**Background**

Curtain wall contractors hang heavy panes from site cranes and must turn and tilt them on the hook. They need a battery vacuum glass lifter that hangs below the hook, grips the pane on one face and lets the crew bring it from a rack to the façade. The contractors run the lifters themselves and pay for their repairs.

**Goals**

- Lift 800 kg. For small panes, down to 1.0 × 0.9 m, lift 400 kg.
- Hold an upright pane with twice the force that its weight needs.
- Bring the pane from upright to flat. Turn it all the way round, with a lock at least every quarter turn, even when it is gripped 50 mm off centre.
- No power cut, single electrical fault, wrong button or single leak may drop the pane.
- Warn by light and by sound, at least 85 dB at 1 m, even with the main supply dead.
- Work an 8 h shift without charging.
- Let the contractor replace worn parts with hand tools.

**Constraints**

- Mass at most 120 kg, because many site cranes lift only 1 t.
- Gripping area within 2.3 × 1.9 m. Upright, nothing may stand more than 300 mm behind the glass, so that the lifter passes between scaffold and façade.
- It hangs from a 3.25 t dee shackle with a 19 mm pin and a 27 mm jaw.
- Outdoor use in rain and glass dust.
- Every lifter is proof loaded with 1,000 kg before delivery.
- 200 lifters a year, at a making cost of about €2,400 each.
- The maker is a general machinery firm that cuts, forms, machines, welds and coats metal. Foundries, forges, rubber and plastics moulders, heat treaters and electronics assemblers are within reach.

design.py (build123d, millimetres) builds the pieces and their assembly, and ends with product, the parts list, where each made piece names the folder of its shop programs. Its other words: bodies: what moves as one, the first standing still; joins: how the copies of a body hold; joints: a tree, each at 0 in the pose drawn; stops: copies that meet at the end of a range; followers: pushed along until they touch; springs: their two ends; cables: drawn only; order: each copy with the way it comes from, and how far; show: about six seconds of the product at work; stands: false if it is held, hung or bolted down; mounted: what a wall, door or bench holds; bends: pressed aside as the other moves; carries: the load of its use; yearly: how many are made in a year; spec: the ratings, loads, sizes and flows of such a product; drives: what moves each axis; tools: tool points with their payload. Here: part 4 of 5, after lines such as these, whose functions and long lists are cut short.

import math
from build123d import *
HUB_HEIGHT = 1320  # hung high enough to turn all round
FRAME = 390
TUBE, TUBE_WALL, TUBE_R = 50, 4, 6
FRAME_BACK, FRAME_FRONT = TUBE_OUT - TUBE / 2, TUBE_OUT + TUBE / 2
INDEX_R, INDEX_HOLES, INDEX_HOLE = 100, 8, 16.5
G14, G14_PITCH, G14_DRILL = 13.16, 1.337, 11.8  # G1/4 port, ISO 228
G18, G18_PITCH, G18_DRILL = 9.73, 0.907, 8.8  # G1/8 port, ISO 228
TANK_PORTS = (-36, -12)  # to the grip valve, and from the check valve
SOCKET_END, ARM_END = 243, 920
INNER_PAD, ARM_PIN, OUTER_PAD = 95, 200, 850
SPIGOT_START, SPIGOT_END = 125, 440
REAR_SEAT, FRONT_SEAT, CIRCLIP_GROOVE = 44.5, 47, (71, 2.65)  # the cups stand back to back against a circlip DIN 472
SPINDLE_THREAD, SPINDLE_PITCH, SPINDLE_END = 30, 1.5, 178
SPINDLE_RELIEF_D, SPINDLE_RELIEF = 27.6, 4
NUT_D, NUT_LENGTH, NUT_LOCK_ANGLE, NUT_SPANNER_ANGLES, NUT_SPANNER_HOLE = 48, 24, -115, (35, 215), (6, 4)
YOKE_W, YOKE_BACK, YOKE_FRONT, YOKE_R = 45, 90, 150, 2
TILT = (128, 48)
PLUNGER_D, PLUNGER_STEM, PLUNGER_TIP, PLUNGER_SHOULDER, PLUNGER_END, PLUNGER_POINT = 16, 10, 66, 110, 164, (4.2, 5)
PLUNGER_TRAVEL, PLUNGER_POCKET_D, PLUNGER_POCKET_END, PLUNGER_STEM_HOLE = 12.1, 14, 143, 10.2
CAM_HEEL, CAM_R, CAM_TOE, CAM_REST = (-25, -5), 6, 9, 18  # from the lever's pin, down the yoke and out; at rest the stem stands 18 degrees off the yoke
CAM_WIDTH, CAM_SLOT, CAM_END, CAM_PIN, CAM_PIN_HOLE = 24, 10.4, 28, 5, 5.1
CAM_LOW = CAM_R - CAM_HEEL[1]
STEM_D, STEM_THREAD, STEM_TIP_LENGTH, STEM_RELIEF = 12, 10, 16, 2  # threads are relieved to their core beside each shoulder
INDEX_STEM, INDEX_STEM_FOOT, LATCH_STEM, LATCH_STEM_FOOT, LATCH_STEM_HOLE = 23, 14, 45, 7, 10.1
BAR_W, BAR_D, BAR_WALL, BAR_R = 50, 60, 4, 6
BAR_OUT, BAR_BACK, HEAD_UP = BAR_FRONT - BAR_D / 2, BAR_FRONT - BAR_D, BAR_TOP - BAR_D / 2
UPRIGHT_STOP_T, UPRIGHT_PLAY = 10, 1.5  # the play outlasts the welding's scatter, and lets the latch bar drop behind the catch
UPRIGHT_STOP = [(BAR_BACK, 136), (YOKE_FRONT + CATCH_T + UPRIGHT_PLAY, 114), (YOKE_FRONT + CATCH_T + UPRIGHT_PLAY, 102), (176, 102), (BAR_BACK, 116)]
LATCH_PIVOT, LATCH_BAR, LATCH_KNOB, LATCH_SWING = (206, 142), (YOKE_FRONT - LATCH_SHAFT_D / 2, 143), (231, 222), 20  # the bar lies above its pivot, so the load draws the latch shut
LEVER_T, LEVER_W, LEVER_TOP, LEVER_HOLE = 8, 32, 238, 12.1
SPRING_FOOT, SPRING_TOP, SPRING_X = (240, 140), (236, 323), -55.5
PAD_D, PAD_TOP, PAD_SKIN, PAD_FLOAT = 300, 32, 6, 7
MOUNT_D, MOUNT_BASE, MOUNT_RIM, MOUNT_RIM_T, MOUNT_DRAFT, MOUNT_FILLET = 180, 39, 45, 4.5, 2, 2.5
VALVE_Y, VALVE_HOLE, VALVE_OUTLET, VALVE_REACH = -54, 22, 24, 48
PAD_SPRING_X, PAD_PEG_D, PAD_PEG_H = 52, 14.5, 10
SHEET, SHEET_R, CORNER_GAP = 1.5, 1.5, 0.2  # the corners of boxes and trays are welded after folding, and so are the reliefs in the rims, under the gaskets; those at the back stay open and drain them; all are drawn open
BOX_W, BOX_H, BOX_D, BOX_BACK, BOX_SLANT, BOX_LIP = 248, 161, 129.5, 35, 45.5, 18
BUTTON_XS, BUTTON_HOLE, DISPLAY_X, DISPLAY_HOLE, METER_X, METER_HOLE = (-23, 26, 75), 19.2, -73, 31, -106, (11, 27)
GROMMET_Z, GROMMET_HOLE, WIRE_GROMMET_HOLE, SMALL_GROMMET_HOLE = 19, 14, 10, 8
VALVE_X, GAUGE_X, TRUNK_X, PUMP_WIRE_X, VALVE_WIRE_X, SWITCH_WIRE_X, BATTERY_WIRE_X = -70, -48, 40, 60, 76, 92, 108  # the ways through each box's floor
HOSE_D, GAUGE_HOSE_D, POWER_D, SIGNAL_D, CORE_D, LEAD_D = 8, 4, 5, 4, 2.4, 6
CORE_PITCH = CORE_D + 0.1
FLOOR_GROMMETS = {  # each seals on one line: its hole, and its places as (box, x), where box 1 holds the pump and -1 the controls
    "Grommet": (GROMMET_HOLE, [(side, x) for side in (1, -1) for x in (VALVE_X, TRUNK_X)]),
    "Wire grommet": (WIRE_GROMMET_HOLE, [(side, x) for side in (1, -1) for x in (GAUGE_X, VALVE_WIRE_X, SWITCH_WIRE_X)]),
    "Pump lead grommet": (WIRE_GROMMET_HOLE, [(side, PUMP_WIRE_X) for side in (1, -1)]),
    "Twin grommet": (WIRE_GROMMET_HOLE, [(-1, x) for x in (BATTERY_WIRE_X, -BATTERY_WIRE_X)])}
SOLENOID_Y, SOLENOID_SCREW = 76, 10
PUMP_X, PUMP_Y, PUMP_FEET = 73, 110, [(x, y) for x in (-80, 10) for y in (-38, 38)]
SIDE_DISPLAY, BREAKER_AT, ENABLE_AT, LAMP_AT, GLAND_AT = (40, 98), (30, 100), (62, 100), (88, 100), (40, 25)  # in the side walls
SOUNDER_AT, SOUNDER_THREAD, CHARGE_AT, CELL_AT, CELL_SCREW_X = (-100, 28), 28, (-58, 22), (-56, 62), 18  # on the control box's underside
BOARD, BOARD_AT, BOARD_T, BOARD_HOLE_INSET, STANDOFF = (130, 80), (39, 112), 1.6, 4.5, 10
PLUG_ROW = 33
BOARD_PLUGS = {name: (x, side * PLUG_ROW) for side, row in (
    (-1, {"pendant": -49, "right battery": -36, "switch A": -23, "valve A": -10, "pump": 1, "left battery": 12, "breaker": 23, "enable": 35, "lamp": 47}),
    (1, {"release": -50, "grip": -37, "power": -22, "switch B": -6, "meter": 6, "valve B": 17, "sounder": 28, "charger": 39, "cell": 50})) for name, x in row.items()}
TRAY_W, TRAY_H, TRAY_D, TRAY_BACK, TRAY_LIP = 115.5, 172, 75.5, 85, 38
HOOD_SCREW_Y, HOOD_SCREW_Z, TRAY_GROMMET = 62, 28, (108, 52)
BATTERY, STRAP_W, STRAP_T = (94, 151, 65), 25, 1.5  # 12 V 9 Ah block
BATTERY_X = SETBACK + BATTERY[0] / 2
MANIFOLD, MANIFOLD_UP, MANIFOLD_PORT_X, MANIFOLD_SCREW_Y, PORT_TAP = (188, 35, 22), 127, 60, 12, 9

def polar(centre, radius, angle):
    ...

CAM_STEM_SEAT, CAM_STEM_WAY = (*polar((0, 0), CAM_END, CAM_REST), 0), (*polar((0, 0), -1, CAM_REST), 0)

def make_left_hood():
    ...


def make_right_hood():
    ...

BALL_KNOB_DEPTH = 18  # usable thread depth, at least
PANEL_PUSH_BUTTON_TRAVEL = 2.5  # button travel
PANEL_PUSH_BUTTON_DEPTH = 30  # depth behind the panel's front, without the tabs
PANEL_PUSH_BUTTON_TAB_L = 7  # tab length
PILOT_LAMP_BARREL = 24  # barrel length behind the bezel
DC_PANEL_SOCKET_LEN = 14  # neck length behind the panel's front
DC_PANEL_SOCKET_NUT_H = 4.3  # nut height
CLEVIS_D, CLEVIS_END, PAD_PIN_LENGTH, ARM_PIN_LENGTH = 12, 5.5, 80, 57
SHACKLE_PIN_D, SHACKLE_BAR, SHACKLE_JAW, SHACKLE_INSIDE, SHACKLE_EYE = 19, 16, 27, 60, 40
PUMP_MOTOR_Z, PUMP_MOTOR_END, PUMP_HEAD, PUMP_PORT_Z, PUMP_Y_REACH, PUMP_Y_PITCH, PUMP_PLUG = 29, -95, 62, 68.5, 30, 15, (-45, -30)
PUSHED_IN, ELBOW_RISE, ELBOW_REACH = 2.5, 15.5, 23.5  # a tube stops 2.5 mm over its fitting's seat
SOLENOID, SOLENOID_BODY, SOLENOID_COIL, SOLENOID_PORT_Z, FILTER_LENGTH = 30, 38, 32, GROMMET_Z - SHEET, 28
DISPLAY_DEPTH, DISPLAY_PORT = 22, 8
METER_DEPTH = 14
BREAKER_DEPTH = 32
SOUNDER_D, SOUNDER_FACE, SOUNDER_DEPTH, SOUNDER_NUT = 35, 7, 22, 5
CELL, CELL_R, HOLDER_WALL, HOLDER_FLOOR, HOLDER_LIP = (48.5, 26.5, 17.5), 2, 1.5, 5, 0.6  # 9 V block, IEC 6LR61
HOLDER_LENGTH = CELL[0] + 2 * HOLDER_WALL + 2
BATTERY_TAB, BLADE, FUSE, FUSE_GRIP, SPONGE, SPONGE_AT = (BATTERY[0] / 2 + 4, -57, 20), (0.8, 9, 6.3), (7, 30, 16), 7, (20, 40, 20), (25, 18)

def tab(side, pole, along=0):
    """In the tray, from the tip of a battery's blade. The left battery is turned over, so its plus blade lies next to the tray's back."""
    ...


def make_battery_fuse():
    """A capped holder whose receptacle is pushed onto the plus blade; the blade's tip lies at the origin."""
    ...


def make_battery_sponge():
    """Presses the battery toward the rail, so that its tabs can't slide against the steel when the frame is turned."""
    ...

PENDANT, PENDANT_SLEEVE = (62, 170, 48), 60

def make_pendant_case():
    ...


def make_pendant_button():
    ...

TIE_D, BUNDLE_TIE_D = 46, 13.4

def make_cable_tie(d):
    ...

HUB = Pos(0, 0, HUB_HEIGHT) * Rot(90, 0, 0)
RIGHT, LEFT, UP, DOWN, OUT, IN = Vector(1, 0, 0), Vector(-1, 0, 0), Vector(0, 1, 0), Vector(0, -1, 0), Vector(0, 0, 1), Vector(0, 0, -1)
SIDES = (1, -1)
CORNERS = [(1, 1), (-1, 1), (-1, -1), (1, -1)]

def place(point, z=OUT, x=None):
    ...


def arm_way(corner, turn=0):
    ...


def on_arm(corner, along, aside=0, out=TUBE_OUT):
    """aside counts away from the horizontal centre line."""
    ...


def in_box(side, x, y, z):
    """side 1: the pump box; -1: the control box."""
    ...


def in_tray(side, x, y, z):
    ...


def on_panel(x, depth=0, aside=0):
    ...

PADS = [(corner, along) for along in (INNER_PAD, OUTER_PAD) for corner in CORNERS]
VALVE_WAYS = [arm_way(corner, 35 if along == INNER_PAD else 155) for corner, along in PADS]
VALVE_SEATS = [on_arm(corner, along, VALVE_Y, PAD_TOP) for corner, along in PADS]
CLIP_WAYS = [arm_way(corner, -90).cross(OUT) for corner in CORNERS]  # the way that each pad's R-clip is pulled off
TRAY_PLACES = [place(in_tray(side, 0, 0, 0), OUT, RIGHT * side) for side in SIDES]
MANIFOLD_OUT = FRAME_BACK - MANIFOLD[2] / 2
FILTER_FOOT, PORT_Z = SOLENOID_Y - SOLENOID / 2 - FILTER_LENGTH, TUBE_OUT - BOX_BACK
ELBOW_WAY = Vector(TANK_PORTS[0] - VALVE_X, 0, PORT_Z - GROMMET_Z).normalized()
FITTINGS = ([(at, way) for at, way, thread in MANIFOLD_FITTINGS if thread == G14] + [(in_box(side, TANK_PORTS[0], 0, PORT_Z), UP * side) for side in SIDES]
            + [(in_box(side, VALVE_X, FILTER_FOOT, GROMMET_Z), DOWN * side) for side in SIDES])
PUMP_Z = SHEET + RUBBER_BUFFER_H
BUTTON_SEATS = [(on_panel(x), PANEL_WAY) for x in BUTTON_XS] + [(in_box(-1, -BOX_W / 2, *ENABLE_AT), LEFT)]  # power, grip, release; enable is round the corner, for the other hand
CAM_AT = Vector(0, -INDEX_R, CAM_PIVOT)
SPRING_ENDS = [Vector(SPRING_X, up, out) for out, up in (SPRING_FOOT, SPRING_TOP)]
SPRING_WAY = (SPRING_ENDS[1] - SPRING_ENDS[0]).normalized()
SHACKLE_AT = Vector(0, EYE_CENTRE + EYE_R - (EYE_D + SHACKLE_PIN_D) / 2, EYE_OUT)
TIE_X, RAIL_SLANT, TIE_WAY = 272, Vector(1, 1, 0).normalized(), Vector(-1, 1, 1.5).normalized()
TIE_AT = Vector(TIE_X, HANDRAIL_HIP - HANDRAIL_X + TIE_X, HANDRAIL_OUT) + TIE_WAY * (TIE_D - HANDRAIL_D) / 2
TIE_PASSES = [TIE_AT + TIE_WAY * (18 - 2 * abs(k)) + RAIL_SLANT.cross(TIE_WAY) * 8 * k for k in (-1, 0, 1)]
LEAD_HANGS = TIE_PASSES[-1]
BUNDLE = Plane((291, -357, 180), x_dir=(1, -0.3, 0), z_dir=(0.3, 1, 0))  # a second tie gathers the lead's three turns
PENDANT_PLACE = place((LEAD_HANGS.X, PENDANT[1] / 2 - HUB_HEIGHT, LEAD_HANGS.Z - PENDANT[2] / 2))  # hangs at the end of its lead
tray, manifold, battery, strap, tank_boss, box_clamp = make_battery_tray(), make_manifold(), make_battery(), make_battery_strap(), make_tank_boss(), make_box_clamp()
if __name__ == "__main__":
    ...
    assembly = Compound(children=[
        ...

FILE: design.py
        *[place(in_tray(side, TRAY_W - SHEET - SPONGE[0] / 2, *SPONGE_AT)) * make_battery_sponge() for side in SIDES],  # Battery sponge
        *[place(in_tray(side, *tab(side, 1))) * make_battery_fuse() for side in SIDES],  # Battery fuse
        *[place(in_tray(side, BATTERY_X, 0, SHEET + BATTERY[2] / 2), OUT * side, RIGHT * side) * battery for side in SIDES],  # Battery
        *[place(in_tray(side, BATTERY_X, 0, 0)) * strap for side in SIDES],  # Battery strap
        TRAY_PLACES[0] * make_right_hood(),  # Right hood-1
        TRAY_PLACES[1] * make_left_hood(),  # Left hood-1
        place(TIE_AT, RAIL_SLANT, TIE_WAY) * make_cable_tie(TIE_D),  # Cable tie-1
        HUB * BUNDLE.location * make_cable_tie(BUNDLE_TIE_D),  # Bundle tie-1
        PENDANT_PLACE * make_pendant_case(),  # Pendant-1
        *[PENDANT_PLACE * Pos(0, y, PENDANT[2]) * make_pendant_button() for y in (-48, 0, 48)],  # Pendant button
    ])


def world(point):
    x, up, out = Vector(point)
    return [round(x, 3), round(-out, 3), round(HUB_HEIGHT + up, 3)]


def toward(way):
    x, up, out = Vector(way)
    return [round(x, 4), round(-out, 4), round(up, 4)]


def copies(name, *numbers):
    return [f"{name}-{number}" for number in numbers]


def each(name, count):
    return copies(name, *range(1, count + 1))


def made(name, material, finish, **more):
    return {name: {"folder": name.lower().replace(" ", "_"), "material": material, "finish": finish, **more}}


def thread(male, d, pitch, start, end):
    return {"male": male, "d": d, "pitch": pitch, "from": list(start), "to": list(end)}


def unit(bought, parts):
    """The parts of one bought unit: name, material, finish, grams, threads."""
    return {name: {"bought": bought, "material": material, "finish": finish, "grams": grams, **({"threads": list(threads)} if threads else {})} for name, material, finish, grams, *threads in parts}


YELLOW, ZINC, S355, S235, ALLOY, DC01 = "#f5b112 paint", "zinc steel", "structural steel S355", "mild steel S235", "alloy steel 42CrMo4", "steel DC01"
PIECES = {}
for name in ("Lift bar", "Bar head", "Head cap", "Knee cap", "Lifting eye", "Right cheek", "Left cheek", "Upright stop", "Hub", "Deck", "Tank rail", "Tank end", "Tank boss", "Right rail", "Left rail", "Socket", "Arm", "Spigot"):
    PIECES |= made(name, S355, YELLOW)
for name in ("Handrail", "Handrail post", "Handrail cap", "Hose peg"):
    PIECES |= made(name, S235, YELLOW)
for name in ("Pump box", "Control box", "Pump cover", "Control cover", "Battery tray", "Right hood", "Left hood"):
    PIECES |= made(name, DC01, YELLOW)
for name in ("Yoke", "Flat stop", "Latch lever", "Spring lever", "Latch stem", "Box clamp"):
    PIECES |= made(name, S355, ZINC)
for name in ("Latch spring", "Plunger spring", "Pad spring"):
    PIECES |= made(name, "stainless steel 304", "stainless steel")
PIECES |= made("Catch", ALLOY, ZINC) | made("Index plunger", ALLOY, ZINC) | made("Index lever", "steel C45", ZINC) | made("Spacer ring", "steel C45", "blackened steel")
PIECES |= made("Spindle", ALLOY, YELLOW, threads=[thread(True, SPINDLE_THREAD, SPINDLE_PITCH, (0, 0, SPINDLE_END), (0, 0, YOKE_FRONT - 2 + SPINDLE_RELIEF))])
PIECES |= made("Spindle nut", "steel C45", "blackened steel", threads=[thread(False, SPINDLE_THREAD, SPINDLE_PITCH, (0, 0, 0), (0, 0, NUT_LENGTH))])
PIECES |= made("Tilt pin", ALLOY, ZINC) | made("Latch shaft", ALLOY, ZINC)
PIECES |= made("Index stem", "free-cutting steel 11SMnPb30", ZINC, threads=[thread(True, STEM_THREAD, 1.5, (0, 0, -INDEX_STEM_FOOT), (0, 0, -STEM_RELIEF))])
PIECES["Lift bar"]["threads"] = [thread(False, 6, 1, (-BAR_W / 2, BAR_OUT - SPRING_TOP[0], SPRING_TOP[1]), (BAR_WALL - BAR_W / 2, BAR_OUT - SPRING_TOP[0], SPRING_TOP[1]))]
PIECES["Spring lever"]["threads"] = [thread(False, 6, 1, (*SPRING_FOOT, 0), (*SPRING_FOOT, LEVER_T))]

PIECES["Index lever"]["threads"] = [thread(False, STEM_THREAD, 1.5, CAM_STEM_SEAT, (*polar((0, 0), CAM_SLOT / 2, CAM_REST), 0))]
PIECES |= made("Pad", "silicone", "#dcdcd8 rubber") | made("Pad disc", "aluminium 6061-T6", "aluminium") | made("Pad mount", "aluminium A356", "aluminium")
PIECES |= made("Manifold", "aluminium 6061-T6", "aluminium") | made("Relay board", "FR4", "green plastic") | made("Rating plate", "aluminium 5052-H32", "aluminium")
for name, size in {"Tilt washer": "ISO7089 M16", "Tilt nut": "ISO7040 M16", "Latch stop screw": "ISO4762 M6x10", "Spring anchor": "ISO4762 M6x45", "Spring pin": "ISO4762 M6x25", "Spring nut": "ISO4032 M6",
                   "Latch nut": "ISO7040 M12", "Catch screw": "ISO4762 M10x65", "Manifold screw": "ISO4762 M5x30", "Clinch nut": "CLINCH M4", "Cover screw": "ISO7380 M4x8",
                   "Valve screw": "ISO7380 M4x8", "Buffer nut": "ISO4032 M4", "Pump screw": "ISO7380 M4x5", "Board standoff": "STANDOFF M3x10", "Board screw": "ISO7380 M3x6",
                   "Holder screw": "ISO7380 M3x6"}.items():
    PIECES[name] = {"bought": size, "finish": ZINC}  # screws that have no lock nut go in with thread locker
PIECES |= {"Pad screw": {"bought": "ISO4762 M8x20", "finish": "blackened steel"}, "Nut lock screw": {"bought": "ISO4762 M6x8", "finish": "blackened steel"}}
G14_MALE = thread(True, G14, G14_PITCH, (0, 0, 0), (0, 0, -7))
for bought, parts in {
    "dee shackle with screw pin, 3.25 t, 19 mm pin": [("Shackle bow", "steel C45", "galvanised steel", 430, thread(False, SHACKLE_PIN_D, 2.54, (-SHACKLE_JAW / 2, 0, 0), (-SHACKLE_JAW / 2 - SHACKLE_BAR, 0, 0))),
                                                      ("Shackle pin", "alloy steel 42CrMo4", "galvanised steel", 180, thread(True, SHACKLE_PIN_D, 2.54, (0, 0, 3 - SHACKLE_JAW / 2), (0, 0, -SHACKLE_JAW / 2 - SHACKLE_BAR - 2)))],
    "taper roller bearing 32008, 40 x 68 x 19": [("Bearing cup", "bearing steel 100Cr6", "ground steel", 89), ("Bearing cone", "bearing steel 100Cr6", "ground steel", 181)],
    "bore circlip DIN 472 68 x 2.5, groove 71 x 2.65": [("Hub circlip", "spring steel", "blackened steel", 17)],
    "slotted spring pin ISO 8752 5 x 24, heavy duty, 17.54 kN": [("Cam pin", "spring steel", "oiled spring steel", 2.2)],
    "rotary shaft seal 50 x 72 x 8, type AS, nbr": [("Hub seal", "rubber", "black rubber", 37)],
    "sealing end cover VK 68 x 8, nbr over steel": [("Hub cover", "rubber", "black rubber", 35)],
    "flanged composite bush 20 x 23 x 21.5, flange 30": [("Tilt bush", "mild steel strip with sintered bronze and PTFE lining", "tin-plated steel", 19.6)],
    "shim ring DIN 988 20 x 28 x 0.5": [("Tilt shim", "spring steel", "steel", 1.2)],
    "shim rings DIN 988 40 x 50, a pack of about 2.5 made up by measuring": [("Bearing shim", "spring steel", "steel", 13.8)],
    "brass thrust pad 4.8 x 2, for an M6 lock screw": [("Nut lock pad", "brass", "brass", 0.3)],
    "ball knob DIN 319 C32, M10, red": [("Ball knob", "phenolic plastic", "#d8262c plastic", 21.6, thread(False, 10, 1.5, (0, 0, 0), (0, 0, BALL_KNOB_DEPTH)))],
    "weld stud M6 x 16, ISO 13918 PT, steel 4.8, copper plated": [("Box stud", S235, "copper plated steel", 3, thread(True, 6, 1, (0, 0, 2), (0, 0, 16)))],
    "serrated flange nut M6, class 8, zinc plated, DIN 6923": [("Box nut", "steel, class 8", ZINC, 3.8, thread(False, 6, 1, (0, 0, 0), (0, 0, 6)))],
    "ribbed plug for tube 50 x 50, wall 3 to 5": [("Arm plug", "polyethylene", "black plastic", 12)],
    "hitch pin 12 mm with head and cross hole, grip 50, zinc-plated": [("Arm pin", "steel C45", ZINC, 58)],
    "clevis pin ISO2341 B 12 x 80, 3.2 mm cross hole, zinc-plated": [("Pad pin", "free-cutting steel", ZINC, 80)],
    "R-clip 2.5 mm, for 9 to 13 mm pin, DIN11024, zinc-plated": [("Pin clip", "spring steel", ZINC, 4.1)],
    "filter screen 18 mm, 60 mesh, stainless": [("Pad screen", "stainless steel 304", "stainless steel", 1)],
    "banjo shut-off valve G1/4 with sealing ring, its swivel outlet with a coupling nipple DN 5": [
        ("Pad valve", "brass", "chrome", 48, thread(True, G14, G14_PITCH, (0, 0, 0), (0, 0, -PORT_TAP))), ("Pad valve handle", "aluminium", "#d8262c paint", 9), ("Pad valve swivel", "brass", "chrome", 14),
        ("Pad valve seal", "pa6", "white plastic", 0.2)],
    "self-sealing quick coupler DN 5 for vacuum, for 8 mm tube": [("Hose coupler", "brass", "chrome", 30)],
    "straight push-in fitting G1/4 with sealing ring, for 8 mm vacuum tube": [("Tube fitting", "brass", "nickel", 23, G14_MALE)],
    "straight push-in fitting G1/8 with sealing ring, for 4 mm vacuum tube": [("Gauge fitting", "brass", "nickel", 13, thread(True, G18, G18_PITCH, (0, 0, 0), (0, 0, -6)))],
    "swivel elbow push-in fitting G1/4 with sealing ring, for 8 mm vacuum tube": [("Elbow fitting", "brass", "nickel", 34, G14_MALE)],
    "washer for clevis pins ISO 8738, 12 x 25 x 3, zinc-plated": [("Pin washer", "steel", ZINC, 8.9)],
    "push-in Y branch G1/4, two 8 mm tubes": [("Y fitting", "brass", "black plastic", 28, G14_MALE)],
    "vacuum check valve G1/4, 8 mm tube": [("Check valve", "brass", "nickel", 42, G14_MALE)],
    "direct-acting solenoid valve 3/2 for vacuum, G1/4, 12 V DC 6 W, open at rest": [
        ("Grip valve", "aluminium", "aluminium", 85, *[thread(False, G14, G14_PITCH, (0, s * SOLENOID / 2, SOLENOID_PORT_Z), (0, s * (SOLENOID / 2 - PORT_TAP), SOLENOID_PORT_Z)) for s in SIDES],
         *[thread(False, 4, 0.7, (s * SOLENOID_SCREW, s * SOLENOID_SCREW, 0), (s * SOLENOID_SCREW, s * SOLENOID_SCREW, 9)) for s in SIDES]), ("Grip valve coil", "pa6 over copper", "black plastic", 95)],
    "vacuum filter G1/4, 40 micron, clear bowl": [("Filter head", "brass", "nickel", 90, thread(True, G14, G14_PITCH, (0, 0, 0), (0, 0, 8)), thread(False, G14, G14_PITCH, (0, 0, -FILTER_LENGTH), (0, 0, PORT_TAP - FILTER_LENGTH))),
                                                  ("Filter bowl", "pc", "clear", 8)],
    "diaphragm vacuum pump with DC motor 12 V 36 W, 38 l/min, -80 kPa": [("Vacuum pump", "aluminium", "aluminium", 560, thread(False, G14, G14_PITCH, (-PUMP_HEAD / 2, 0, PUMP_PORT_Z), (PORT_TAP - PUMP_HEAD / 2, 0, PUMP_PORT_Z))),
                                                              ("Pump motor", "steel", "black paint", 330), ("Pump rotor", "steel", "steel", 210)],
    "rubber buffer mount 15 x 15 M4, stud 10 mm and tapped hole": [("Buffer stud", "zinc steel", ZINC, 2.9, thread(True, 4, 0.7, (0, 0, 0), (0, 0, -10))), ("Buffer rubber", "rubber, 55 shore a", "black rubber", 2.4),
                                                                   ("Buffer plate", "zinc steel", ZINC, 2.3, thread(False, 4, 0.7, (0, 0, 15), (0, 0, 11)))],
    "digital vacuum switch with display, 30 x 30, 12 V DC, two PNP outputs of 200 mA, snap-in": [("Vacuum switch", "pbt", "white plastic", 40)],
    "battery meter 12 V, four bars, snap-in": [("Battery meter", "ABS", "black plastic", 8)],
    **{f"panel push button 19 mm, {action}, flush, 5 A, lit 12 V {colour}": [
        (f"{name} body", "stainless steel 304", "stainless steel", 21.6, thread(True, 19, 1, (0, 0, 0), (0, 0, -16))), (name, "stainless steel 304", "stainless steel", 3.6),
        (f"{name} nut", "nickel brass", "nickel", 4.2, thread(False, 19, 1, (0, 0, -2), (0, 0, -5)))]
       for name, action, colour in (("Button", "latching, two poles", "white"), ("Grip button", "momentary", "green"), ("Release button", "momentary", "blue"))},
    "panel sounder, pulsed piezo, 6 to 16 V DC 25 mA, 95 dB at 1 m, IP65, M28": [("Sounder", "pa6", "black plastic", 22, thread(True, SOUNDER_THREAD, 1.5, (0, 0, 0), (0, 0, -SOUNDER_DEPTH))),
                                                                                 ("Sounder nut", "pa6", "black plastic", 2, thread(False, SOUNDER_THREAD, 1.5, (0, 0, -SHEET), (0, 0, -SHEET - SOUNDER_NUT)))],
    "holder for a 9 V block, with lead and two M3 inserts": [("Cell holder", "pp", "black plastic", 11, *[thread(False, 3, 0.5, (s * CELL_SCREW_X, 0, 0), (s * CELL_SCREW_X, 0, HOLDER_FLOOR)) for s in SIDES])],
    "alkaline battery 9 V, 6LR61": [("Alarm cell", "steel", "black paint", 46)],
    "thermal circuit breaker 6 A 32 V DC, push to reset, M11": [("Breaker", "bakelite", "black plastic", 20, thread(True, 11, 1, (0, 0, 0), (0, 0, 8))), ("Breaker nut", "brass", "nickel", 2, thread(False, 11, 1, (0, 0, 0), (0, 0, 3)))],
    "DC barrel socket with rubber cap, panel 5.5 x 2.1, M12, 24 V 1 A": [
        ("Charge socket", "pa6, glass-filled", "black plastic", 2, thread(True, 12, 1, (0, 0, -14), (0, 0, 0))), ("Charge contacts", "brass, nickel-plated", "nickel", 0.4), ("Charge cap", "rubber", "black rubber", 0.5),
        ("Charge socket nut", "brass, nickel-plated", "nickel", 2.1, thread(False, 12, 1, (0, 0, -2), (0, 0, -2 - DC_PANEL_SOCKET_NUT_H)))],
    "panel indicator lamp 12 mm, LED, 12 V DC, red": [("Lamp bezel", "brass, nickel-plated", "nickel", 11.8, thread(True, 12, 1, (0, 0, 0), (0, 0, -22))), ("Lamp lens", "pc", "red plastic", 0.2),
                                                      ("Lamp nut", "brass, nickel-plated", "nickel", 1.7, thread(False, 12, 1, (0, 0, -2), (0, 0, -4.5))), ("Lamp leads", "copper in pvc", "black plastic", 0.6)],
    "cable gland M16 x 1.5, cable 4.5 to 10 mm, nylon, IP68": [("Gland body", "pa6", "black plastic", 3.3, thread(True, 16, 1.5, (0, 0, 1), (0, 0, -7))), ("Gland seal", "rubber", "black rubber", 1), ("Gland dome", "pa6", "black plastic", 2.1),
                                                               ("Gland nut", "pa6", "black plastic", 1.3, thread(False, 16, 1.5, (0, 0, -2), (0, 0, -7)))],
    "sealing grommet IP67 for a 14 mm hole, for 8 mm tube, 1.5 mm panel": [("Grommet", "rubber", "black rubber", 1.2)],
    "sealing grommet IP67 for a 10 mm hole, for 4 mm cable, 1.5 mm panel": [("Wire grommet", "rubber", "black rubber", 0.7)],
    "sealing grommet IP67 for a 10 mm hole, for 5 mm cable, 1.5 mm panel": [("Pump lead grommet", "rubber", "black rubber", 0.7)],
    "sealing grommet IP67 for a 10 mm hole, for twin lead 2.4 x 4.9, 1.5 mm panel": [("Twin grommet", "rubber", "black rubber", 0.7)],
    "self-adhesive sponge tape 6 x 2, closed-cell EPDM, 850 long": [("Cover gasket", "foam", "black foam", 1.5)],
    "rubber grommet for an 8 mm hole, 8 x 5, 1.5 mm panel": [("Small grommet", "rubber", "black rubber", 0.5)],
    "blind rubber grommet for an 8 mm hole, 1.5 mm panel": [("Blind grommet", "rubber", "#f5b112 rubber", 0.6)],
    "sealed lead-acid battery 12 V 9 Ah, 151 x 65 x 94": [("Battery", "ABS", "black plastic", 2600)],
    "fuse holder with 6.3 mm receptacle, mini blade fuse 10 A 32 V": [("Battery fuse", "PVC", "black plastic", 8)],
    "self-adhesive sponge rubber block 40 x 20 x 20": [("Battery sponge", "foam", "black foam", 3)],
    "hook and loop strap 25 x 500": [("Battery strap", "fabric", "black fabric", 12)],
    "pop rivet ISO 15977, 2.4 x 6, aluminium, set in 2.5 mm": [("Rivet", "aluminium AlMg3.5", "aluminium", 0.08), ("Rivet mandrel", "mild steel", ZINC, 0.1)],
    "cable tie 4.8 x 200": [("Cable tie", "pa6", "white plastic", 1.3)],
    "cable tie 4.8 x 120": [("Bundle tie", "pa6", "white plastic", 0.7)],
    "pendant station, three push buttons, 5 A": [("Pendant", "ABS", "#f2601c plastic", 260), ("Pendant button", "ABS", "white plastic", 10)],
}.items():
    PIECES |= unit(bought, parts)
for name in (*FLOOR_GROMMETS, "Small grommet", "Blind grommet", "Buffer rubber", "Battery strap", "Cable tie", "Bundle tie", "Pin clip", "Hub circlip"):
    PIECES[name]["flexible"] = True

BAR_WELDMENT = ["Lift bar-1", "Bar head-1", "Head cap-1", "Knee cap-1", "Upright stop-1", "Right cheek-1", "Left cheek-1", "Lifting eye-1"]
BODIES = {
    "hook": ["Shackle bow-1", "Shackle pin-1"],
    "lift bar": [*BAR_WELDMENT, "Tilt pin-1", "Tilt washer-1", "Tilt nut-1", "Latch stop screw-1", "Spring anchor-1", "Spring nut-1", "Latch spring-1"],
    "tilt latch": ["Latch lever-1", "Spring lever-1", *each("Latch shaft", 2), *each("Latch nut", 4), "Latch stem-1", "Ball knob-1", "Spring pin-1", "Spring nut-2"],
    "yoke": ["Yoke-1", *each("Flat stop", 2), *each("Tilt bush", 2), *each("Tilt shim", 2), "Catch-1", *each("Catch screw", 2), "Plunger spring-1", "Spindle-1", "Spacer ring-1", "Spindle nut-1", "Nut lock pad-1", "Nut lock screw-1",
             *each("Bearing cone", 2), "Bearing shim-1"],
    "index plunger": ["Index plunger-1"],
    "index lever": ["Index lever-1", "Cam pin-1", "Index stem-1", "Ball knob-2"],
    "frame": [copy for name, count in {
        "Bearing cup": 2, "Hub circlip": 1, "Hub seal": 1, "Hub cover": 1, "Hub": 1, "Deck": 1, "Tank rail": 2, "Tank end": 4, "Tank boss": 4, "Right rail": 1, "Left rail": 1, "Socket": 4, "Handrail post": 4, "Handrail": 1, "Handrail cap": 2, "Hose peg": 6,
        "Box stud": 4, "Pad pin": 4, "Pin washer": 4, "Pin clip": 4, "Pad spring": 8, "Manifold": 2, "Manifold screw": 4, "Tube fitting": 14, "Gauge fitting": 2,
        "Check valve": 2, "Pump box": 1, "Control box": 1, "Pump cover": 1, "Control cover": 1, "Rating plate": 1, "Rivet": 4, "Rivet mandrel": 4, "Box clamp": 4, "Box nut": 4, "Clinch nut": 12, "Cover screw": 18, "Small grommet": 6, "Blind grommet": 2,
        **{name: len(ways) for name, (hole, ways) in FLOOR_GROMMETS.items()}, "Cover gasket": 2, "Sounder": 1, "Sounder nut": 1, "Cell holder": 1, "Alarm cell": 1, "Holder screw": 2, "Charge cap": 1,
        "Grip valve": 2, "Grip valve coil": 2, "Valve screw": 4, "Filter head": 2, "Filter bowl": 2, "Elbow fitting": 2, "Vacuum pump": 1, "Pump motor": 1, "Y fitting": 1, "Buffer stud": 4,
        "Buffer rubber": 4, "Buffer plate": 4, "Buffer nut": 4, "Pump screw": 4, "Vacuum switch": 2, "Battery meter": 1, "Button body": 1, "Button nut": 1, "Grip button body": 1, "Grip button nut": 1,
        "Release button body": 2, "Release button nut": 2, "Breaker": 1, "Breaker nut": 1, "Charge socket": 1,
        "Charge contacts": 1, "Charge socket nut": 1, "Lamp bezel": 1, "Lamp lens": 1, "Lamp nut": 1, "Lamp leads": 1, "Gland body": 1, "Gland seal": 1, "Gland dome": 1, "Gland nut": 1, "Board standoff": 4, "Relay board": 1,
        "Board screw": 4, "Battery tray": 2, "Battery sponge": 2, "Battery fuse": 2, "Battery": 2, "Battery strap": 2, "Right hood": 1, "Left hood": 1, "Cable tie": 1, "Bundle tie": 1}.items() for copy in each(name, count)],
}
BODIES |= {"pump rotor": ["Pump rotor-1"], "pendant": ["Pendant-1", *each("Pendant button", 3)]}
BUTTONS = {"power": ("Button", 1), "grip": ("Grip button", 1), "release": ("Release button", 1), "enable": ("Release button", 2)}
BODIES |= {f"{name} button": [f"{piece}-{n}"] for name, (piece, n) in BUTTONS.items()}
for n in range(1, 5):
    BODIES[f"arm {n}"] = [f"Arm-{n}", f"Spigot-{n}", f"Arm plug-{n}", f"Pad pin-{n + 4}", f"Pin washer-{n + 4}", f"Pin clip-{n + 4}", *copies("Pad spring", 2 * n + 7, 2 * n + 8)]
    BODIES[f"arm pin {n}"], BODIES[f"arm clip {n}"] = [f"Arm pin-{n}"], [f"Pin clip-{n + 8}"]
PAD_NUMBERS = range(1, len(PADS) + 1)
PAD_CARRIERS = ["frame"] * 4 + [f"arm {n}" for n in range(1, 5)]
for n in PAD_NUMBERS:
    BODIES[f"pad {n}"] = [f"Pad-{n}", f"Pad disc-{n}", f"Pad mount-{n}", f"Pad screen-{n}", f"Pad valve-{n}", f"Pad valve swivel-{n}", f"Pad valve seal-{n}", f"Hose coupler-{n}",
                          *copies("Pad screw", *range(6 * n - 5, 6 * n + 1))]
    BODIES[f"pad valve {n}"] = [f"Pad valve handle-{n}"]

BOXES, RAILS = ("Pump box-1", "Control box-1"), ("Right rail-1", "Left rail-1")
JOINS = [[a, b, "weld"] for a, b in [  # MIG; the studs by capacitor discharge
    *[("Lift bar-1", other) for other in ("Bar head-1", "Knee cap-1", "Upright stop-1", "Right cheek-1", "Left cheek-1")], ("Bar head-1", "Head cap-1"), ("Bar head-1", "Lifting eye-1"),
    ("Latch lever-1", "Latch stem-1"), ("Yoke-1", "Flat stop-1"), ("Yoke-1", "Flat stop-2"), ("Deck-1", "Hub-1"),
    *[("Deck-1", rail) for rail in (*RAILS, *each("Tank rail", 2))], *[(rail, tank) for rail in RAILS for tank in each("Tank rail", 2)],
    *[pair for n, (sx, sy) in enumerate(CORNERS, 1) for pair in ((f"Tank end-{n}", f"Tank rail-{1 + (sy < 0)}"), (f"Socket-{n}", f"Tank end-{n}"), (f"Socket-{n}", RAILS[sx < 0]),
                                                                 (f"Handrail post-{n}", f"Socket-{n}"), (f"Handrail post-{n}", "Handrail-1"), (f"Arm-{n}", f"Spigot-{n}"))],
    *[("Handrail-1", other) for other in (*each("Handrail cap", 2), *each("Hose peg", 6))], *[(f"{piece}-{n}", f"Tank rail-{(n + 1) // 2}") for piece in ("Box stud", "Tank boss") for n in range(1, 5)],
    *zip(each("Battery tray", 2), RAILS)]]
JOINS += [[a, b, "press"] for a, b in [
    *[(copy, "Hub-1") for copy in (*each("Bearing cup", 2), "Hub seal-1", "Hub cover-1")], ("Bearing cone-2", "Spindle-1"), *[(bush, "Yoke-1") for bush in each("Tilt bush", 2)],
    ("Cam pin-1", "Index lever-1"), ("Charge cap-1", "Charge socket-1"), *[(f"Arm plug-{n}", f"Arm-{n}") for n in range(1, 5)], *[(f"Pad screen-{n}", f"Pad-{n}") for n in PAD_NUMBERS], *[(post, BOXES[1]) for post in each("Board standoff", 4)],
    *[(f"Clinch nut-{n}", BOXES[n > 4]) for n in range(1, 9)], *[(f"Clinch nut-{n}", f"Battery tray-{1 + (n > 10)}") for n in range(9, 13)]]]
JOINS += [[a, b, "snap"] for a, b in [
    *[(f"{name}-{n}", BOXES[side < 0]) for name, (hole, ways) in FLOOR_GROMMETS.items() for n, (side, x) in enumerate(ways, 1)], *[(f"Small grommet-{n}", BOXES[n > 2]) for n in range(1, 5)],
    *[pair for n in (1, 2) for pair in ((f"Small grommet-{n + 4}", f"Battery tray-{n}"), (f"Blind grommet-{n}", f"Battery tray-{n}"))],
    ("Hub circlip-1", "Hub-1"), ("Vacuum switch-1", BOXES[0]), ("Vacuum switch-2", "Control cover-1"), ("Battery meter-1", "Control cover-1"), ("Alarm cell-1", "Cell holder-1")]]
JOINS += [["Cover gasket-1", "Pump cover-1", "glue"], ["Cover gasket-2", "Control cover-1", "glue"]]
JOINS += [join for n in PAD_NUMBERS for join in ([f"Pin clip-{n}", f"Pad pin-{n}", "clamp"], [f"Hose coupler-{n}", f"Pad valve swivel-{n}", "snap"])]
JOINS += [["Lamp lens-1", "Lamp bezel-1", "glue"], ["Lamp leads-1", "Lamp bezel-1", "glue"]]  # potted
JOINS += [[f"Rivet-{n}", other, "stake"] for n in range(1, 5) for other in ("Control cover-1", "Rating plate-1", f"Rivet mandrel-{n}")]
JOINS += [join for n in (1, 2) for join in ([f"Battery sponge-{n}", f"Battery tray-{n}", "glue"], [f"Battery fuse-{n}", f"Battery-{n}", "press"])]  # a sprung receptacle on the blade
JOINS += [[f"Pad-{n}", f"Pad disc-{n}", "overmould"] for n in PAD_NUMBERS]
JOINS += [[f"Battery strap-{n}", f"{held}-{n}", "tie"] for n in (1, 2) for held in ("Battery", "Battery tray")] + [["Cable tie-1", "Handrail-1", "tie"]]

LEVER_SWING = round(math.degrees(math.asin((PLUNGER_TRAVEL - CAM_HEEL[1]) / math.hypot(*CAM_HEEL)) - math.atan(CAM_HEEL[1] / CAM_HEEL[0])), 2)
LEVER_BACK, CLIP_PULL, PIN_PULL = round(math.degrees((CAM_SLOT - PLUNGER_STEM) / 2 / CAM_LOW), 2), 30, ARM_PIN_LENGTH + 5
TILT_PLAY = round(math.degrees(UPRIGHT_PLAY / (UPRIGHT_STOP[1][1] - TILT[1])), 2)
JOINTS = [
    {"name": "suspension", "type": "ball", "on": "hook", "moves": "lift bar", "at": world(SHACKLE_AT + UP * SHACKLE_PIN_D / 2), "axis": toward(UP), "range": [-12, 12], "slack": True},  # upright, a rated pane leans it by 11 degrees
    {"name": "tilt", "type": "hinge", "on": "lift bar", "moves": "yoke", "at": world((0, TILT[1], TILT[0])), "axis": toward(LEFT), "range": [-TILT_PLAY, 90], "after": {"tilt latch": LATCH_SWING}, "holds_by": ["Latch shaft-2", "Catch-1"]},  # locks upright only
    {"name": "rotation", "type": "hinge", "on": "yoke", "moves": "frame", "at": world((0, 0, (FRONT_SEAT + REAR_SEAT) / 2)), "axis": toward(OUT), "after": {"index lever": LEVER_SWING}, "holds_by": ["Index plunger-1", "Deck-1"]},
    {"name": "tilt latch", "type": "hinge", "on": "lift bar", "moves": "tilt latch", "at": world((0, LATCH_PIVOT[1], LATCH_PIVOT[0])), "axis": toward(RIGHT), "range": [0, LATCH_SWING], "after": {"tilt": -TILT_PLAY}},  # opens once the load is eased off it
    {"name": "index plunger", "type": "slide", "on": "yoke", "moves": "index plunger", "at": world((0, -INDEX_R, PLUNGER_SHOULDER)), "axis": toward(OUT), "range": [0, PLUNGER_TRAVEL]},
    {"name": "index lever", "type": "hinge", "on": "index plunger", "moves": "index lever", "at": world(CAM_AT), "axis": toward(LEFT), "range": [-LEVER_BACK, LEVER_SWING], "holds_by": "hand"},
    *[{"name": f"pad {n}", "type": "slide", "on": PAD_CARRIERS[n - 1], "moves": f"pad {n}", "at": world(on_arm(corner, along)), "axis": toward(OUT), "range": [0, PAD_FLOAT]} for n, (corner, along) in enumerate(PADS, 1)],
    *[{"name": f"pad valve {n}", "type": "hinge", "on": f"pad {n}", "moves": f"pad valve {n}", "at": world(seat + OUT * VALVE_OUTLET), "axis": toward(IN), "range": [0, 90],
       "holds_by": [f"Pad valve-{n}", f"Pad valve handle-{n}"]} for n, seat in enumerate(VALVE_SEATS, 1)],
    {"name": "pump", "type": "hinge", "on": "frame", "moves": "pump rotor", "at": world(in_box(1, PUMP_X + PUMP_MOTOR_END / 2, PUMP_Y, PUMP_Z + PUMP_MOTOR_Z)), "axis": toward(RIGHT)},
    *[{"name": f"{name} button", "type": "slide", "on": "frame", "moves": f"{name} button", "at": world(at), "axis": toward(-way), "range": [0, PANEL_PUSH_BUTTON_TRAVEL],
       "holds_by": [f"{piece} body-{n}", f"{piece}-{n}"]} for (name, (piece, n)), (at, way) in zip(BUTTONS.items(), BUTTON_SEATS)],  # each by its own spring or latch
    {"name": "pendant lead", "type": "cord", "on": "frame", "moves": "pendant", "at": world(LEAD_HANGS), "axis": toward(DOWN), "range": [-100, 0], "holds_by": "hand"},
]
# For small panes the arms come off: the outer pads' couplers are pulled first, which seals their hoses, and these are hung on the handrail's pegs.
# Or the arms go in by one hole: each inner pad is then unpinned, and pinned again through the spigot's first hole.
for n, corner in enumerate(CORNERS, 1):
    JOINTS += [
        {"name": f"arm pin {n}", "type": "slide", "on": "frame", "moves": f"arm pin {n}", "at": world(on_arm(corner, ARM_PIN)), "axis": toward(arm_way(corner, -90)), "range": [0, PIN_PULL], "comes_out": True,
         "after": {f"arm clip {n}": CLIP_PULL}, "holds_by": [f"Pin clip-{n + 8}", f"Socket-{n}"]},
        {"name": f"arm clip {n}", "type": "slide", "on": "frame", "moves": f"arm clip {n}", "at": world(on_arm(corner, ARM_PIN, TUBE / 2 + CLEVIS_END - ARM_PIN_LENGTH)), "axis": toward(arm_way(corner)), "range": [0, CLIP_PULL], "comes_out": True,
         "holds_by": [f"Pin clip-{n + 8}", f"Arm pin-{n}"]},
        {"name": f"arm {n}", "type": "slide", "on": "frame", "moves": f"arm {n}", "at": world(on_arm(corner, ARM_PIN)), "axis": toward(arm_way(corner)), "range": [0, SOCKET_END - SPIGOT_START + 5], "comes_out": True,
         "after": {f"arm clip {n}": CLIP_PULL, f"arm pin {n}": PIN_PULL}, "holds_by": [f"Arm pin-{n}", f"Spigot-{n}"]}]
STOPS = [{"joint": "tilt", "at": -TILT_PLAY, "between": ["Catch-1", "Upright stop-1"]}, {"joint": "tilt", "at": 90, "between": ["Flat stop-1", "Right cheek-1"]},
         {"joint": "tilt latch", "at": 0, "between": ["Latch shaft-2", "Right cheek-1"]}, {"joint": "tilt latch", "at": LATCH_SWING, "between": ["Spring lever-1", "Latch stop screw-1"]},
         {"joint": "index plunger", "at": PLUNGER_TRAVEL, "between": ["Index plunger-1", "Yoke-1"]}, {"joint": "index lever", "at": -LEVER_BACK, "between": ["Index lever-1", "Index plunger-1"]},
         *[{"joint": f"pad {n}", "at": at, "between": [f"Pad mount-{n}", f"Pad pin-{n}"]} for n in PAD_NUMBERS for at in (0, PAD_FLOAT)]]
SPRINGS = [{"copy": "Latch spring-1", "from": ["tilt latch", world(SPRING_ENDS[0] + SPRING_WAY * 3)], "to": ["lift bar", world(SPRING_ENDS[1] - SPRING_WAY * 3)]},
           {"copy": "Plunger spring-1", "from": ["index plunger", world((0, -INDEX_R, PLUNGER_SHOULDER))], "to": ["yoke", world((0, -INDEX_R, PLUNGER_POCKET_END))]}]
for n, (corner, along) in enumerate(PADS, 1):
    for k, side in enumerate(SIDES):
        seat = along + side * corner[0] * corner[1] * PAD_SPRING_X
        SPRINGS.append({"copy": f"Pad spring-{2 * n - 1 + k}", "from": [f"pad {n}", world(on_arm(corner, seat, 0, MOUNT_BASE))], "to": [PAD_CARRIERS[n - 1], world(on_arm(corner, seat, 0, FRAME_BACK))]})


# ---- Hoses and cables

BEND = 3.2  # bends have a radius of 3.2 diameters
COIL_R, COIL_ASIDE, COIL_OUT, COIL_ENDS, COIL_TURNS = 28, -75, 48, (265, 690), 7
SHORT_COIL_R, SHORT_COIL_UP, SHORT_COIL_OUT, SHORT_COIL_ENDS, SHORT_COIL_TURNS = 25, 120, 76, (240, 378), 3.25
INNER_LANE, OUTER_LANE = SHORT_COIL_UP - SHORT_COIL_R, 80  # where the hoses come out from behind the frame
PLUG_TOP, GROMMET_OUT = STANDOFF + BOARD_T + 10, BOX_BACK + GROMMET_Z


def bends(body, d, *corners):
    """Points and directions of a cable along a line of corners, each rounded."""
    corners = [Vector(corner) for corner in corners]
    ways = [(b - a).normalized() for a, b in zip(corners, corners[1:])]
    points = [(corners[0], ways[0])]
    for corner, before, after in zip(corners[1:], ways, ways[1:]):
        half, radius = math.radians(before.get_angle(after)) / 2, BEND * d
        if half > 0.01:
            middle = [(corner + (after - before).normalized() * radius * (1 / math.cos(half) - 1), (before + after).normalized())] if half > 0.5 else []
            points += [(corner - before * radius * math.tan(half), before), *middle, (corner + after * radius * math.tan(half), after)]
    return [(body, *point) for point in points + [(corners[-1], ways[-1])]]


def coil(body, start, end, radial, radius, turns):
    """Six points a turn; it begins on the side radial and heads away from the glass."""
    steps, rise = round(6 * turns), (end - start) / (2 * math.pi * turns)
    spokes = [polar((0, 0), radius, 360 * turns * k / steps) for k in range(steps + 1)]
    return [(body, start + (end - start) * k / steps + radial * c + OUT * s, (OUT * c - radial * s + rise).normalized()) for k, (c, s) in enumerate(spokes)]


def cable(d, finish, points):
    return {"d": round(d, 1), "finish": finish, "through": [[body, world(at), toward(way)] for body, at, way in points]}


def wire(d, *corners, finish="black rubber"):
    return cable(d, finish, bends("frame", d, *corners))


def hose(d, *corners):
    return wire(d, *corners, finish="clear")


def pad_hose(n):
    """From a manifold behind the deck, through a coil, to the coupler on the pad's valve."""
    corner, along = PADS[n - 1]
    (sx, sy), inner = corner, along == INNER_PAD
    if inner == (sx > 0):  # from the end of the nearer manifold
        lead = [(sx * x, sy * MANIFOLD_UP, MANIFOLD_OUT) for x in (MANIFOLD[0] / 2 + PUSHED_IN, 135)] + [(sx * 185, sy * INNER_LANE, 50) if inner else (sx * 185, sy * OUTER_LANE, 30)]
    else:  # from the other one, past the hub; two such hoses cross on each side
        depth = 49 + 9 * sy
        lead = [(sx * MANIFOLD_PORT_X, -sy * up, MANIFOLD_OUT) for up in (MANIFOLD_UP - MANIFOLD[1] / 2 - PUSHED_IN, 72)]
        lead += [(sx * 72, -sy * 35, depth), (sx * 150, sy * INNER_LANE, 56) if inner else (sx * 135, sy * OUTER_LANE, depth)]
    if inner:
        turns = coil("frame", *[Vector(sx * x, sy * SHORT_COIL_UP, SHORT_COIL_OUT) for x in SHORT_COIL_ENDS], DOWN * sy, SHORT_COIL_R, SHORT_COIL_TURNS)
    else:
        lead.append((sx * 345, sy * OUTER_LANE, 30))
        turns = coil(PAD_CARRIERS[n - 1], *[on_arm(corner, end, COIL_ASIDE, COIL_OUT) for end in COIL_ENDS], arm_way(corner, 90), COIL_R, COIL_TURNS)
    (_, first, first_way), (_, last, last_way) = turns[0], turns[-1]
    mouth, way = VALVE_SEATS[n - 1] + OUT * VALVE_OUTLET + VALVE_WAYS[n - 1] * VALVE_REACH, VALVE_WAYS[n - 1]
    tail = bends(f"pad {n}", HOSE_D, last, last + last_way * 25, mouth + way * 45, mouth - way * 15)
    return cable(HOSE_D, "clear", bends("frame", HOSE_D, *lead, first - first_way * 25, first)[:-1] + turns + tail[3:])


def pump_box(*corners):
    return [in_box(1, *corner) for corner in corners]


def control_box(*corners):
    return [in_box(-1, *corner) for corner in corners]


def plug(name, height, aside=0):
    """Down into a plug of the relay board."""
    x, y = BOARD_PLUGS[name]
    return control_box(*[(BOARD_AT[0] - x + aside, BOARD_AT[1] + y, z) for z in (height, PLUG_TOP)])


def behind_deck(x, lane, depth):
    """From the pump box's floor, under the manifolds, to the control box's."""
    return [(x, 182, GROMMET_OUT), (lane, 150, depth), (lane, -150, depth), (x, -182, GROMMET_OUT)]


def circuit_hoses(side):
    """Manifold to filter, grip valve to reserve, and manifold to vacuum switch."""
    edge, elbow = MANIFOLD_UP + MANIFOLD[1] / 2 - FRAME / 2, SOLENOID_Y + SOLENOID / 2 + ELBOW_RISE
    gauge = (pump_box((GAUGE_X, *SIDE_DISPLAY), (DISPLAY_DEPTH + 1 - BOX_W / 2, *SIDE_DISPLAY)) if side > 0
             else [*control_box((GAUGE_X, SIDE_DISPLAY[0], 120), (-8, SIDE_DISPLAY[0], 120), (-8, 76, 120), (-56, 76, 108)), on_panel(DISPLAY_X, 48), on_panel(DISPLAY_X, DISPLAY_DEPTH + 1)])  # with a service loop
    return [hose(HOSE_D, in_box(side, VALVE_X, edge + PUSHED_IN, GROMMET_Z), in_box(side, VALVE_X, FILTER_FOOT - PUSHED_IN, GROMMET_Z)),
            hose(HOSE_D, in_box(side, VALVE_X, elbow, GROMMET_Z) + ELBOW_WAY * 5, in_box(side, TANK_PORTS[0], elbow, PORT_Z), in_box(side, TANK_PORTS[0], PUSHED_IN, PORT_Z)),
            hose(GAUGE_HOSE_D, in_box(side, GAUGE_X, edge + PUSHED_IN, GROMMET_Z), in_box(side, GAUGE_X, SIDE_DISPLAY[0], GROMMET_Z), *gauge)]


def battery_lead(side, pole):
    """From the fuse or the minus tab, through the tray's grommet and behind the frame, to the board."""
    x, y, z = tab(side, pole, FUSE[1] - FUSE_GRIP if pole > 0 else -2)
    twin, lane = pole * CORE_PITCH / 2, 36
    way_out, floor_x = TRAY_GROMMET[0] - twin, BATTERY_WIRE_X
    tray = [(x, y, z), (x, y + 16, z), (way_out, y + 16, lane), (way_out, -72, lane), (way_out, -72, TRAY_GROMMET[1]), (way_out, twin - 100, TRAY_GROMMET[1])]
    outside = [(side * 208, twin - 112, 130), (side * 208, 2 * twin - 116, 38 + twin), (side * floor_x, -158, 38 + 2 * twin), (side * floor_x, -180, GROMMET_OUT + twin)]
    inside = ([(floor_x, 20 - twin, GROMMET_Z + twin), (floor_x, 24 - twin, 42 + twin), (floor_x, 58, 42 + twin), (75 + twin, 58, 42 + twin)] if side > 0
              else [(-floor_x, 22 - twin, GROMMET_Z + twin), (-floor_x, 24 - twin, 77 + twin), (27 + twin, 24 - twin, 77 + twin)])
    return wire(CORE_D, *[in_tray(side, *corner) for corner in tray], *outside, *control_box(*inside), *plug("right battery" if side > 0 else "left battery", (42 if side > 0 else 50) + twin, twin), finish="red rubber" if pole > 0 else "black rubber")


def pendant_lead():
    """Out through the gland, twice round through both ties, and down."""
    corners = [*plug("pendant", 66)[::-1], *control_box((88, GLAND_AT[0], 66), (88, *GLAND_AT), (170, *GLAND_AT)), (176, -300, 118), (196, -414, 126), (244, -420, 150)]
    gathered = [[BUNDLE.from_local_coords((*polar((0, 0), 3.6, angle), along)) for along in (-34, 50)] for angle in (120, 240, 0)]
    for k, through in enumerate(TIE_PASSES[:-1]):
        corners += [*gathered[k], through + RAIL_SLANT * (46 + 6 * k), through - RAIL_SLANT * 30,
                    (208 - 14 * k, -305, 170 + 9 * k), (204 - 16 * k, -375 - 14 * k, 172 + 9 * k), (238, -404 - 18 * k, 183 + 5 * k)]
    points = bends("frame", LEAD_D, *corners, *gathered[-1], (308, -238, 194), (LEAD_HANGS.X, -240, LEAD_HANGS.Z + 8), LEAD_HANGS)
    return cable(LEAD_D, "black rubber", points + [("pendant", (LEAD_HANGS.X, PENDANT[1] + PENDANT_SLEEVE - HUB_HEIGHT, LEAD_HANGS.Z), DOWN)])


def button_lead(name, x, height):
    """With a service loop. All leads of the control cover let it be lifted by 100 mm and more, to reach their plugs."""
    return wire(SIGNAL_D, on_panel(x, BUTTON_TABS), on_panel(x, BUTTON_TABS + 12), *control_box((x, 50, 104), (x + 28, 50, 104), (x + 28, 108, 68)), *plug(name, height))

# Supply: two batteries of 12 V 9 Ah in parallel (two 1 mm2 leads each, a 10 A fuse at each plus tab), charged through the socket (1 A).
# Pump rail: the 6 A breaker, relay K1 and the motor alone, 3 A, 2 x 1 mm2. A stalled pump trips it and leaves displays and alarm working.
# Control rail, 1.4 A at most: its own 2 A resettable fuse on the board, then the power button. While the lifter grips, K6 bridges that button, so a knock on it stops neither pump nor alarm.
# Alarm supply: the control rail, or the 9 V cell through the power button's second pole.
# The lifter grips and watches whenever it is on and the grip valves are dead; no button has to be in for that. Each vacuum switch (4 x 0.25 mm2) has two outputs.
# The first starts the pump at -65 kPa and stops it at -75, in silence. The second is live below -60 kPa: both together hold K5 in, and light the grip button green.
# K5 drops with too little vacuum in either circuit, a broken switch lead, a flat battery or no power, and then works the sounder and the red lamp (25 and 20 mA).
# Grip valves A and B, 0.5 A each, 2 x 0.5 mm2: release (K2) switches their plus and enable (K3) their minus, so one short, stuck button or welded contact vents nothing.
# Both pressed together, on the box or on the pendant (4 x 0.5 mm2: earth, enable, grip, release), latch the valves: the pads stay vented and the reserves shut off, until grip (K4) is pressed.
# Grip overrides the other two, so a pendant lead that is crushed through grips. The lifter is switched off in the released state, clear of the glass.
# Leads with unlike pins have unlike plugs at the board, so that none fits a socket where it would do harm.
# There is no stop button: with the power off, the check valves and reserves keep the glass.
Y_MOUTH, Y_HEIGHT, BUTTON_TABS = PUMP_X - PUMP_HEAD / 2 - PUMP_Y_REACH, PUMP_Z + PUMP_PORT_Z, PANEL_PUSH_BUTTON_DEPTH + PANEL_PUSH_BUTTON_TAB_L
Y_A, Y_B = PUMP_Y - PUMP_Y_PITCH / 2, PUMP_Y + PUMP_Y_PITCH / 2
CABLES = [
    *[pad_hose(n) for n in PAD_NUMBERS], *circuit_hoses(1), *circuit_hoses(-1),
    hose(HOSE_D, *pump_box((Y_MOUTH + 16, Y_A, Y_HEIGHT), (TANK_PORTS[1] - 3, Y_A, Y_HEIGHT), (TANK_PORTS[1], 58, PORT_Z), (TANK_PORTS[1], 22, PORT_Z))),  # pump to check valve A
    hose(HOSE_D, *pump_box((Y_MOUTH + 16, Y_B, Y_HEIGHT), (-26, Y_B, Y_HEIGHT), (-26, 62, 108), (TRUNK_X, 40, 75), (TRUNK_X, 40, GROMMET_Z)), (TRUNK_X, 178, GROMMET_OUT), (TRUNK_X, 150, 28), (55, 40, 26), (55, -40, 26),
         (TRUNK_X, -150, 28), (TRUNK_X, -178, GROMMET_OUT), *control_box((TRUNK_X, 66, GROMMET_Z), (TANK_PORTS[1], 66, PORT_Z), (TANK_PORTS[1], 22, PORT_Z))),  # pump to check valve B
    *[battery_lead(side, pole) for side in SIDES for pole in SIDES],
    wire(POWER_D, *pump_box((PUMP_X + PUMP_PLUG[0], PUMP_Y + PUMP_PLUG[1], PUMP_Z + PUMP_MOTOR_Z), (PUMP_X + PUMP_PLUG[0], 58, PUMP_Z + PUMP_MOTOR_Z), (PUMP_WIRE_X, 56, 40), (PUMP_WIRE_X, 28, GROMMET_Z)),
         *behind_deck(PUMP_WIRE_X, 66, 26), *control_box((PUMP_WIRE_X, 28, GROMMET_Z), (52, 48, 48)), *plug("pump", 48)),
    wire(SIGNAL_D, *pump_box((VALVE_X + 10, SOLENOID_Y - 10, SOLENOID_BODY + SOLENOID_COIL - 1.5), (VALVE_X + 10, SOLENOID_Y - 10, 121), (-40, 20, 121), (VALVE_WIRE_X, 20, 121), (VALVE_WIRE_X, 20, GROMMET_Z)),
         *behind_deck(VALVE_WIRE_X, 73, 26), *control_box((VALVE_WIRE_X, 24, GROMMET_Z), (66, 48, 44)), *plug("valve A", 44)),
    wire(SIGNAL_D, *pump_box((DISPLAY_DEPTH - BOX_W / 2, SIDE_DISPLAY[0] - 10, SIDE_DISPLAY[1] + 9), (-85, SIDE_DISPLAY[0] - 10, SIDE_DISPLAY[1] + 9), (-60, 12, 110), (SWITCH_WIRE_X, 12, 110), (SWITCH_WIRE_X, 22, 72), (SWITCH_WIRE_X, 22, GROMMET_Z)),
         *behind_deck(SWITCH_WIRE_X, 106, 22), *control_box((SWITCH_WIRE_X, 14, GROMMET_Z), (78, 38, 24), (72, 56, 40)), *plug("switch A", 40)),
    wire(SIGNAL_D, *control_box((VALVE_X + 8, SOLENOID_Y + SOLENOID / 2, 52), (VALVE_X + 8, 122, 52), (-10, 124, 42)), *plug("valve B", 42)),
    wire(SIGNAL_D, on_panel(DISPLAY_X + 10, DISPLAY_DEPTH, 9), on_panel(DISPLAY_X + 10, 44, 9), *control_box((-20, 116, 58), (30, 96, 46), (88, 96, 40), (88, 124, 40), (45, 116, 40)), *plug("switch B", 40)),
    wire(SIGNAL_D, on_panel(METER_X, METER_DEPTH), on_panel(METER_X, 46), *control_box((METER_X, 55, 76), (METER_X, 55, 48), (METER_X, 116, 50), (-70, 118, 60), (0, 122, 52)), *plug("meter", 48)),
    wire(SIGNAL_D, *control_box((PILOT_LAMP_BARREL + 15 - BOX_W / 2, *LAMP_AT), (-74, *LAMP_AT), (-46, 84, 68)), *plug("lamp", 68)),
    wire(SIGNAL_D, *control_box((BUTTON_TABS - BOX_W / 2, *ENABLE_AT), (-72, *ENABLE_AT), (-44, 62, 78), (-4, 62, 76)), *plug("enable", 62)),
    wire(POWER_D, *control_box((BREAKER_DEPTH - BOX_W / 2, *BREAKER_AT), (16, *BREAKER_AT)), *plug("breaker", 60)),
    wire(SIGNAL_D, *control_box((SOUNDER_AT[0], BOX_H - SOUNDER_DEPTH, SOUNDER_AT[1]), (SOUNDER_AT[0], 122, SOUNDER_AT[1]), (-40, 122, 34), (-10, 128, 36)), *plug("sounder", 38)),
    wire(SIGNAL_D, *control_box((CHARGE_AT[0], BOX_H - DC_PANEL_SOCKET_LEN - 5, CHARGE_AT[1]), (CHARGE_AT[0], 127, CHARGE_AT[1]), (-28, 131, 36)), *plug("charger", 38)),
    wire(SIGNAL_D, *control_box((CELL_AT[0] + HOLDER_LENGTH / 2, BOARD_AT[1] + PLUG_ROW, CELL_AT[1])), *plug("cell", CELL_AT[1])),
    *[button_lead(name, x, height) for name, x, height in zip(BUTTONS, BUTTON_XS, (50, 52, 54))],
    pendant_lead(),
]


def put(names, *moves):
    """One step; the moves lead from its place outward."""
    step = {"put": names if isinstance(names, list) else [names]}
    if len(moves) == 1:
        step |= {"from": toward(moves[0].normalized()), "travel": round(moves[0].length, 1)}
    elif moves:
        step["path"] = [toward(move) for move in moves]
    return step


def group(name, *steps):
    return {"group": name, "steps": list(steps)}


def pad_steps(n):
    corner = PADS[n - 1][0]
    pin_way = arm_way(corner, -90)
    return [group(f"pad {n}", put(f"Pad disc-{n}"), put(f"Pad-{n}", IN * 30), put(f"Pad screen-{n}", IN * 30), put(f"Pad mount-{n}", OUT * 30), put(copies("Pad screw", *range(6 * n - 5, 6 * n + 1)), OUT * 90),
                  put([f"Pad valve{part}-{n}" for part in ("", " handle", " swivel", " seal")], OUT * 90), put(f"Hose coupler-{n}", VALVE_WAYS[n - 1] * 15, OUT * 70), put(copies("Pad spring", 2 * n - 1, 2 * n), OUT * 80)),
            put(f"@pad {n}", IN * 130), put(f"Pad pin-{n}", pin_way * 95), put(f"Pin washer-{n}", pin_way * -11, OUT * 40), put(f"Pin clip-{n}", CLIP_WAYS[(n - 1) % 4] * 28, OUT * 40)]


def fitting_step(n, *further):
    return put(f"Tube fitting-{n}", FITTINGS[n - 1][1] * 30, *further)


def button_steps(name, outward, *nut_moves):
    piece, n = BUTTONS[name]
    return [put([f"{piece} body-{n}", f"{piece}-{n}"], outward), put(f"{piece} nut-{n}", *nut_moves)]
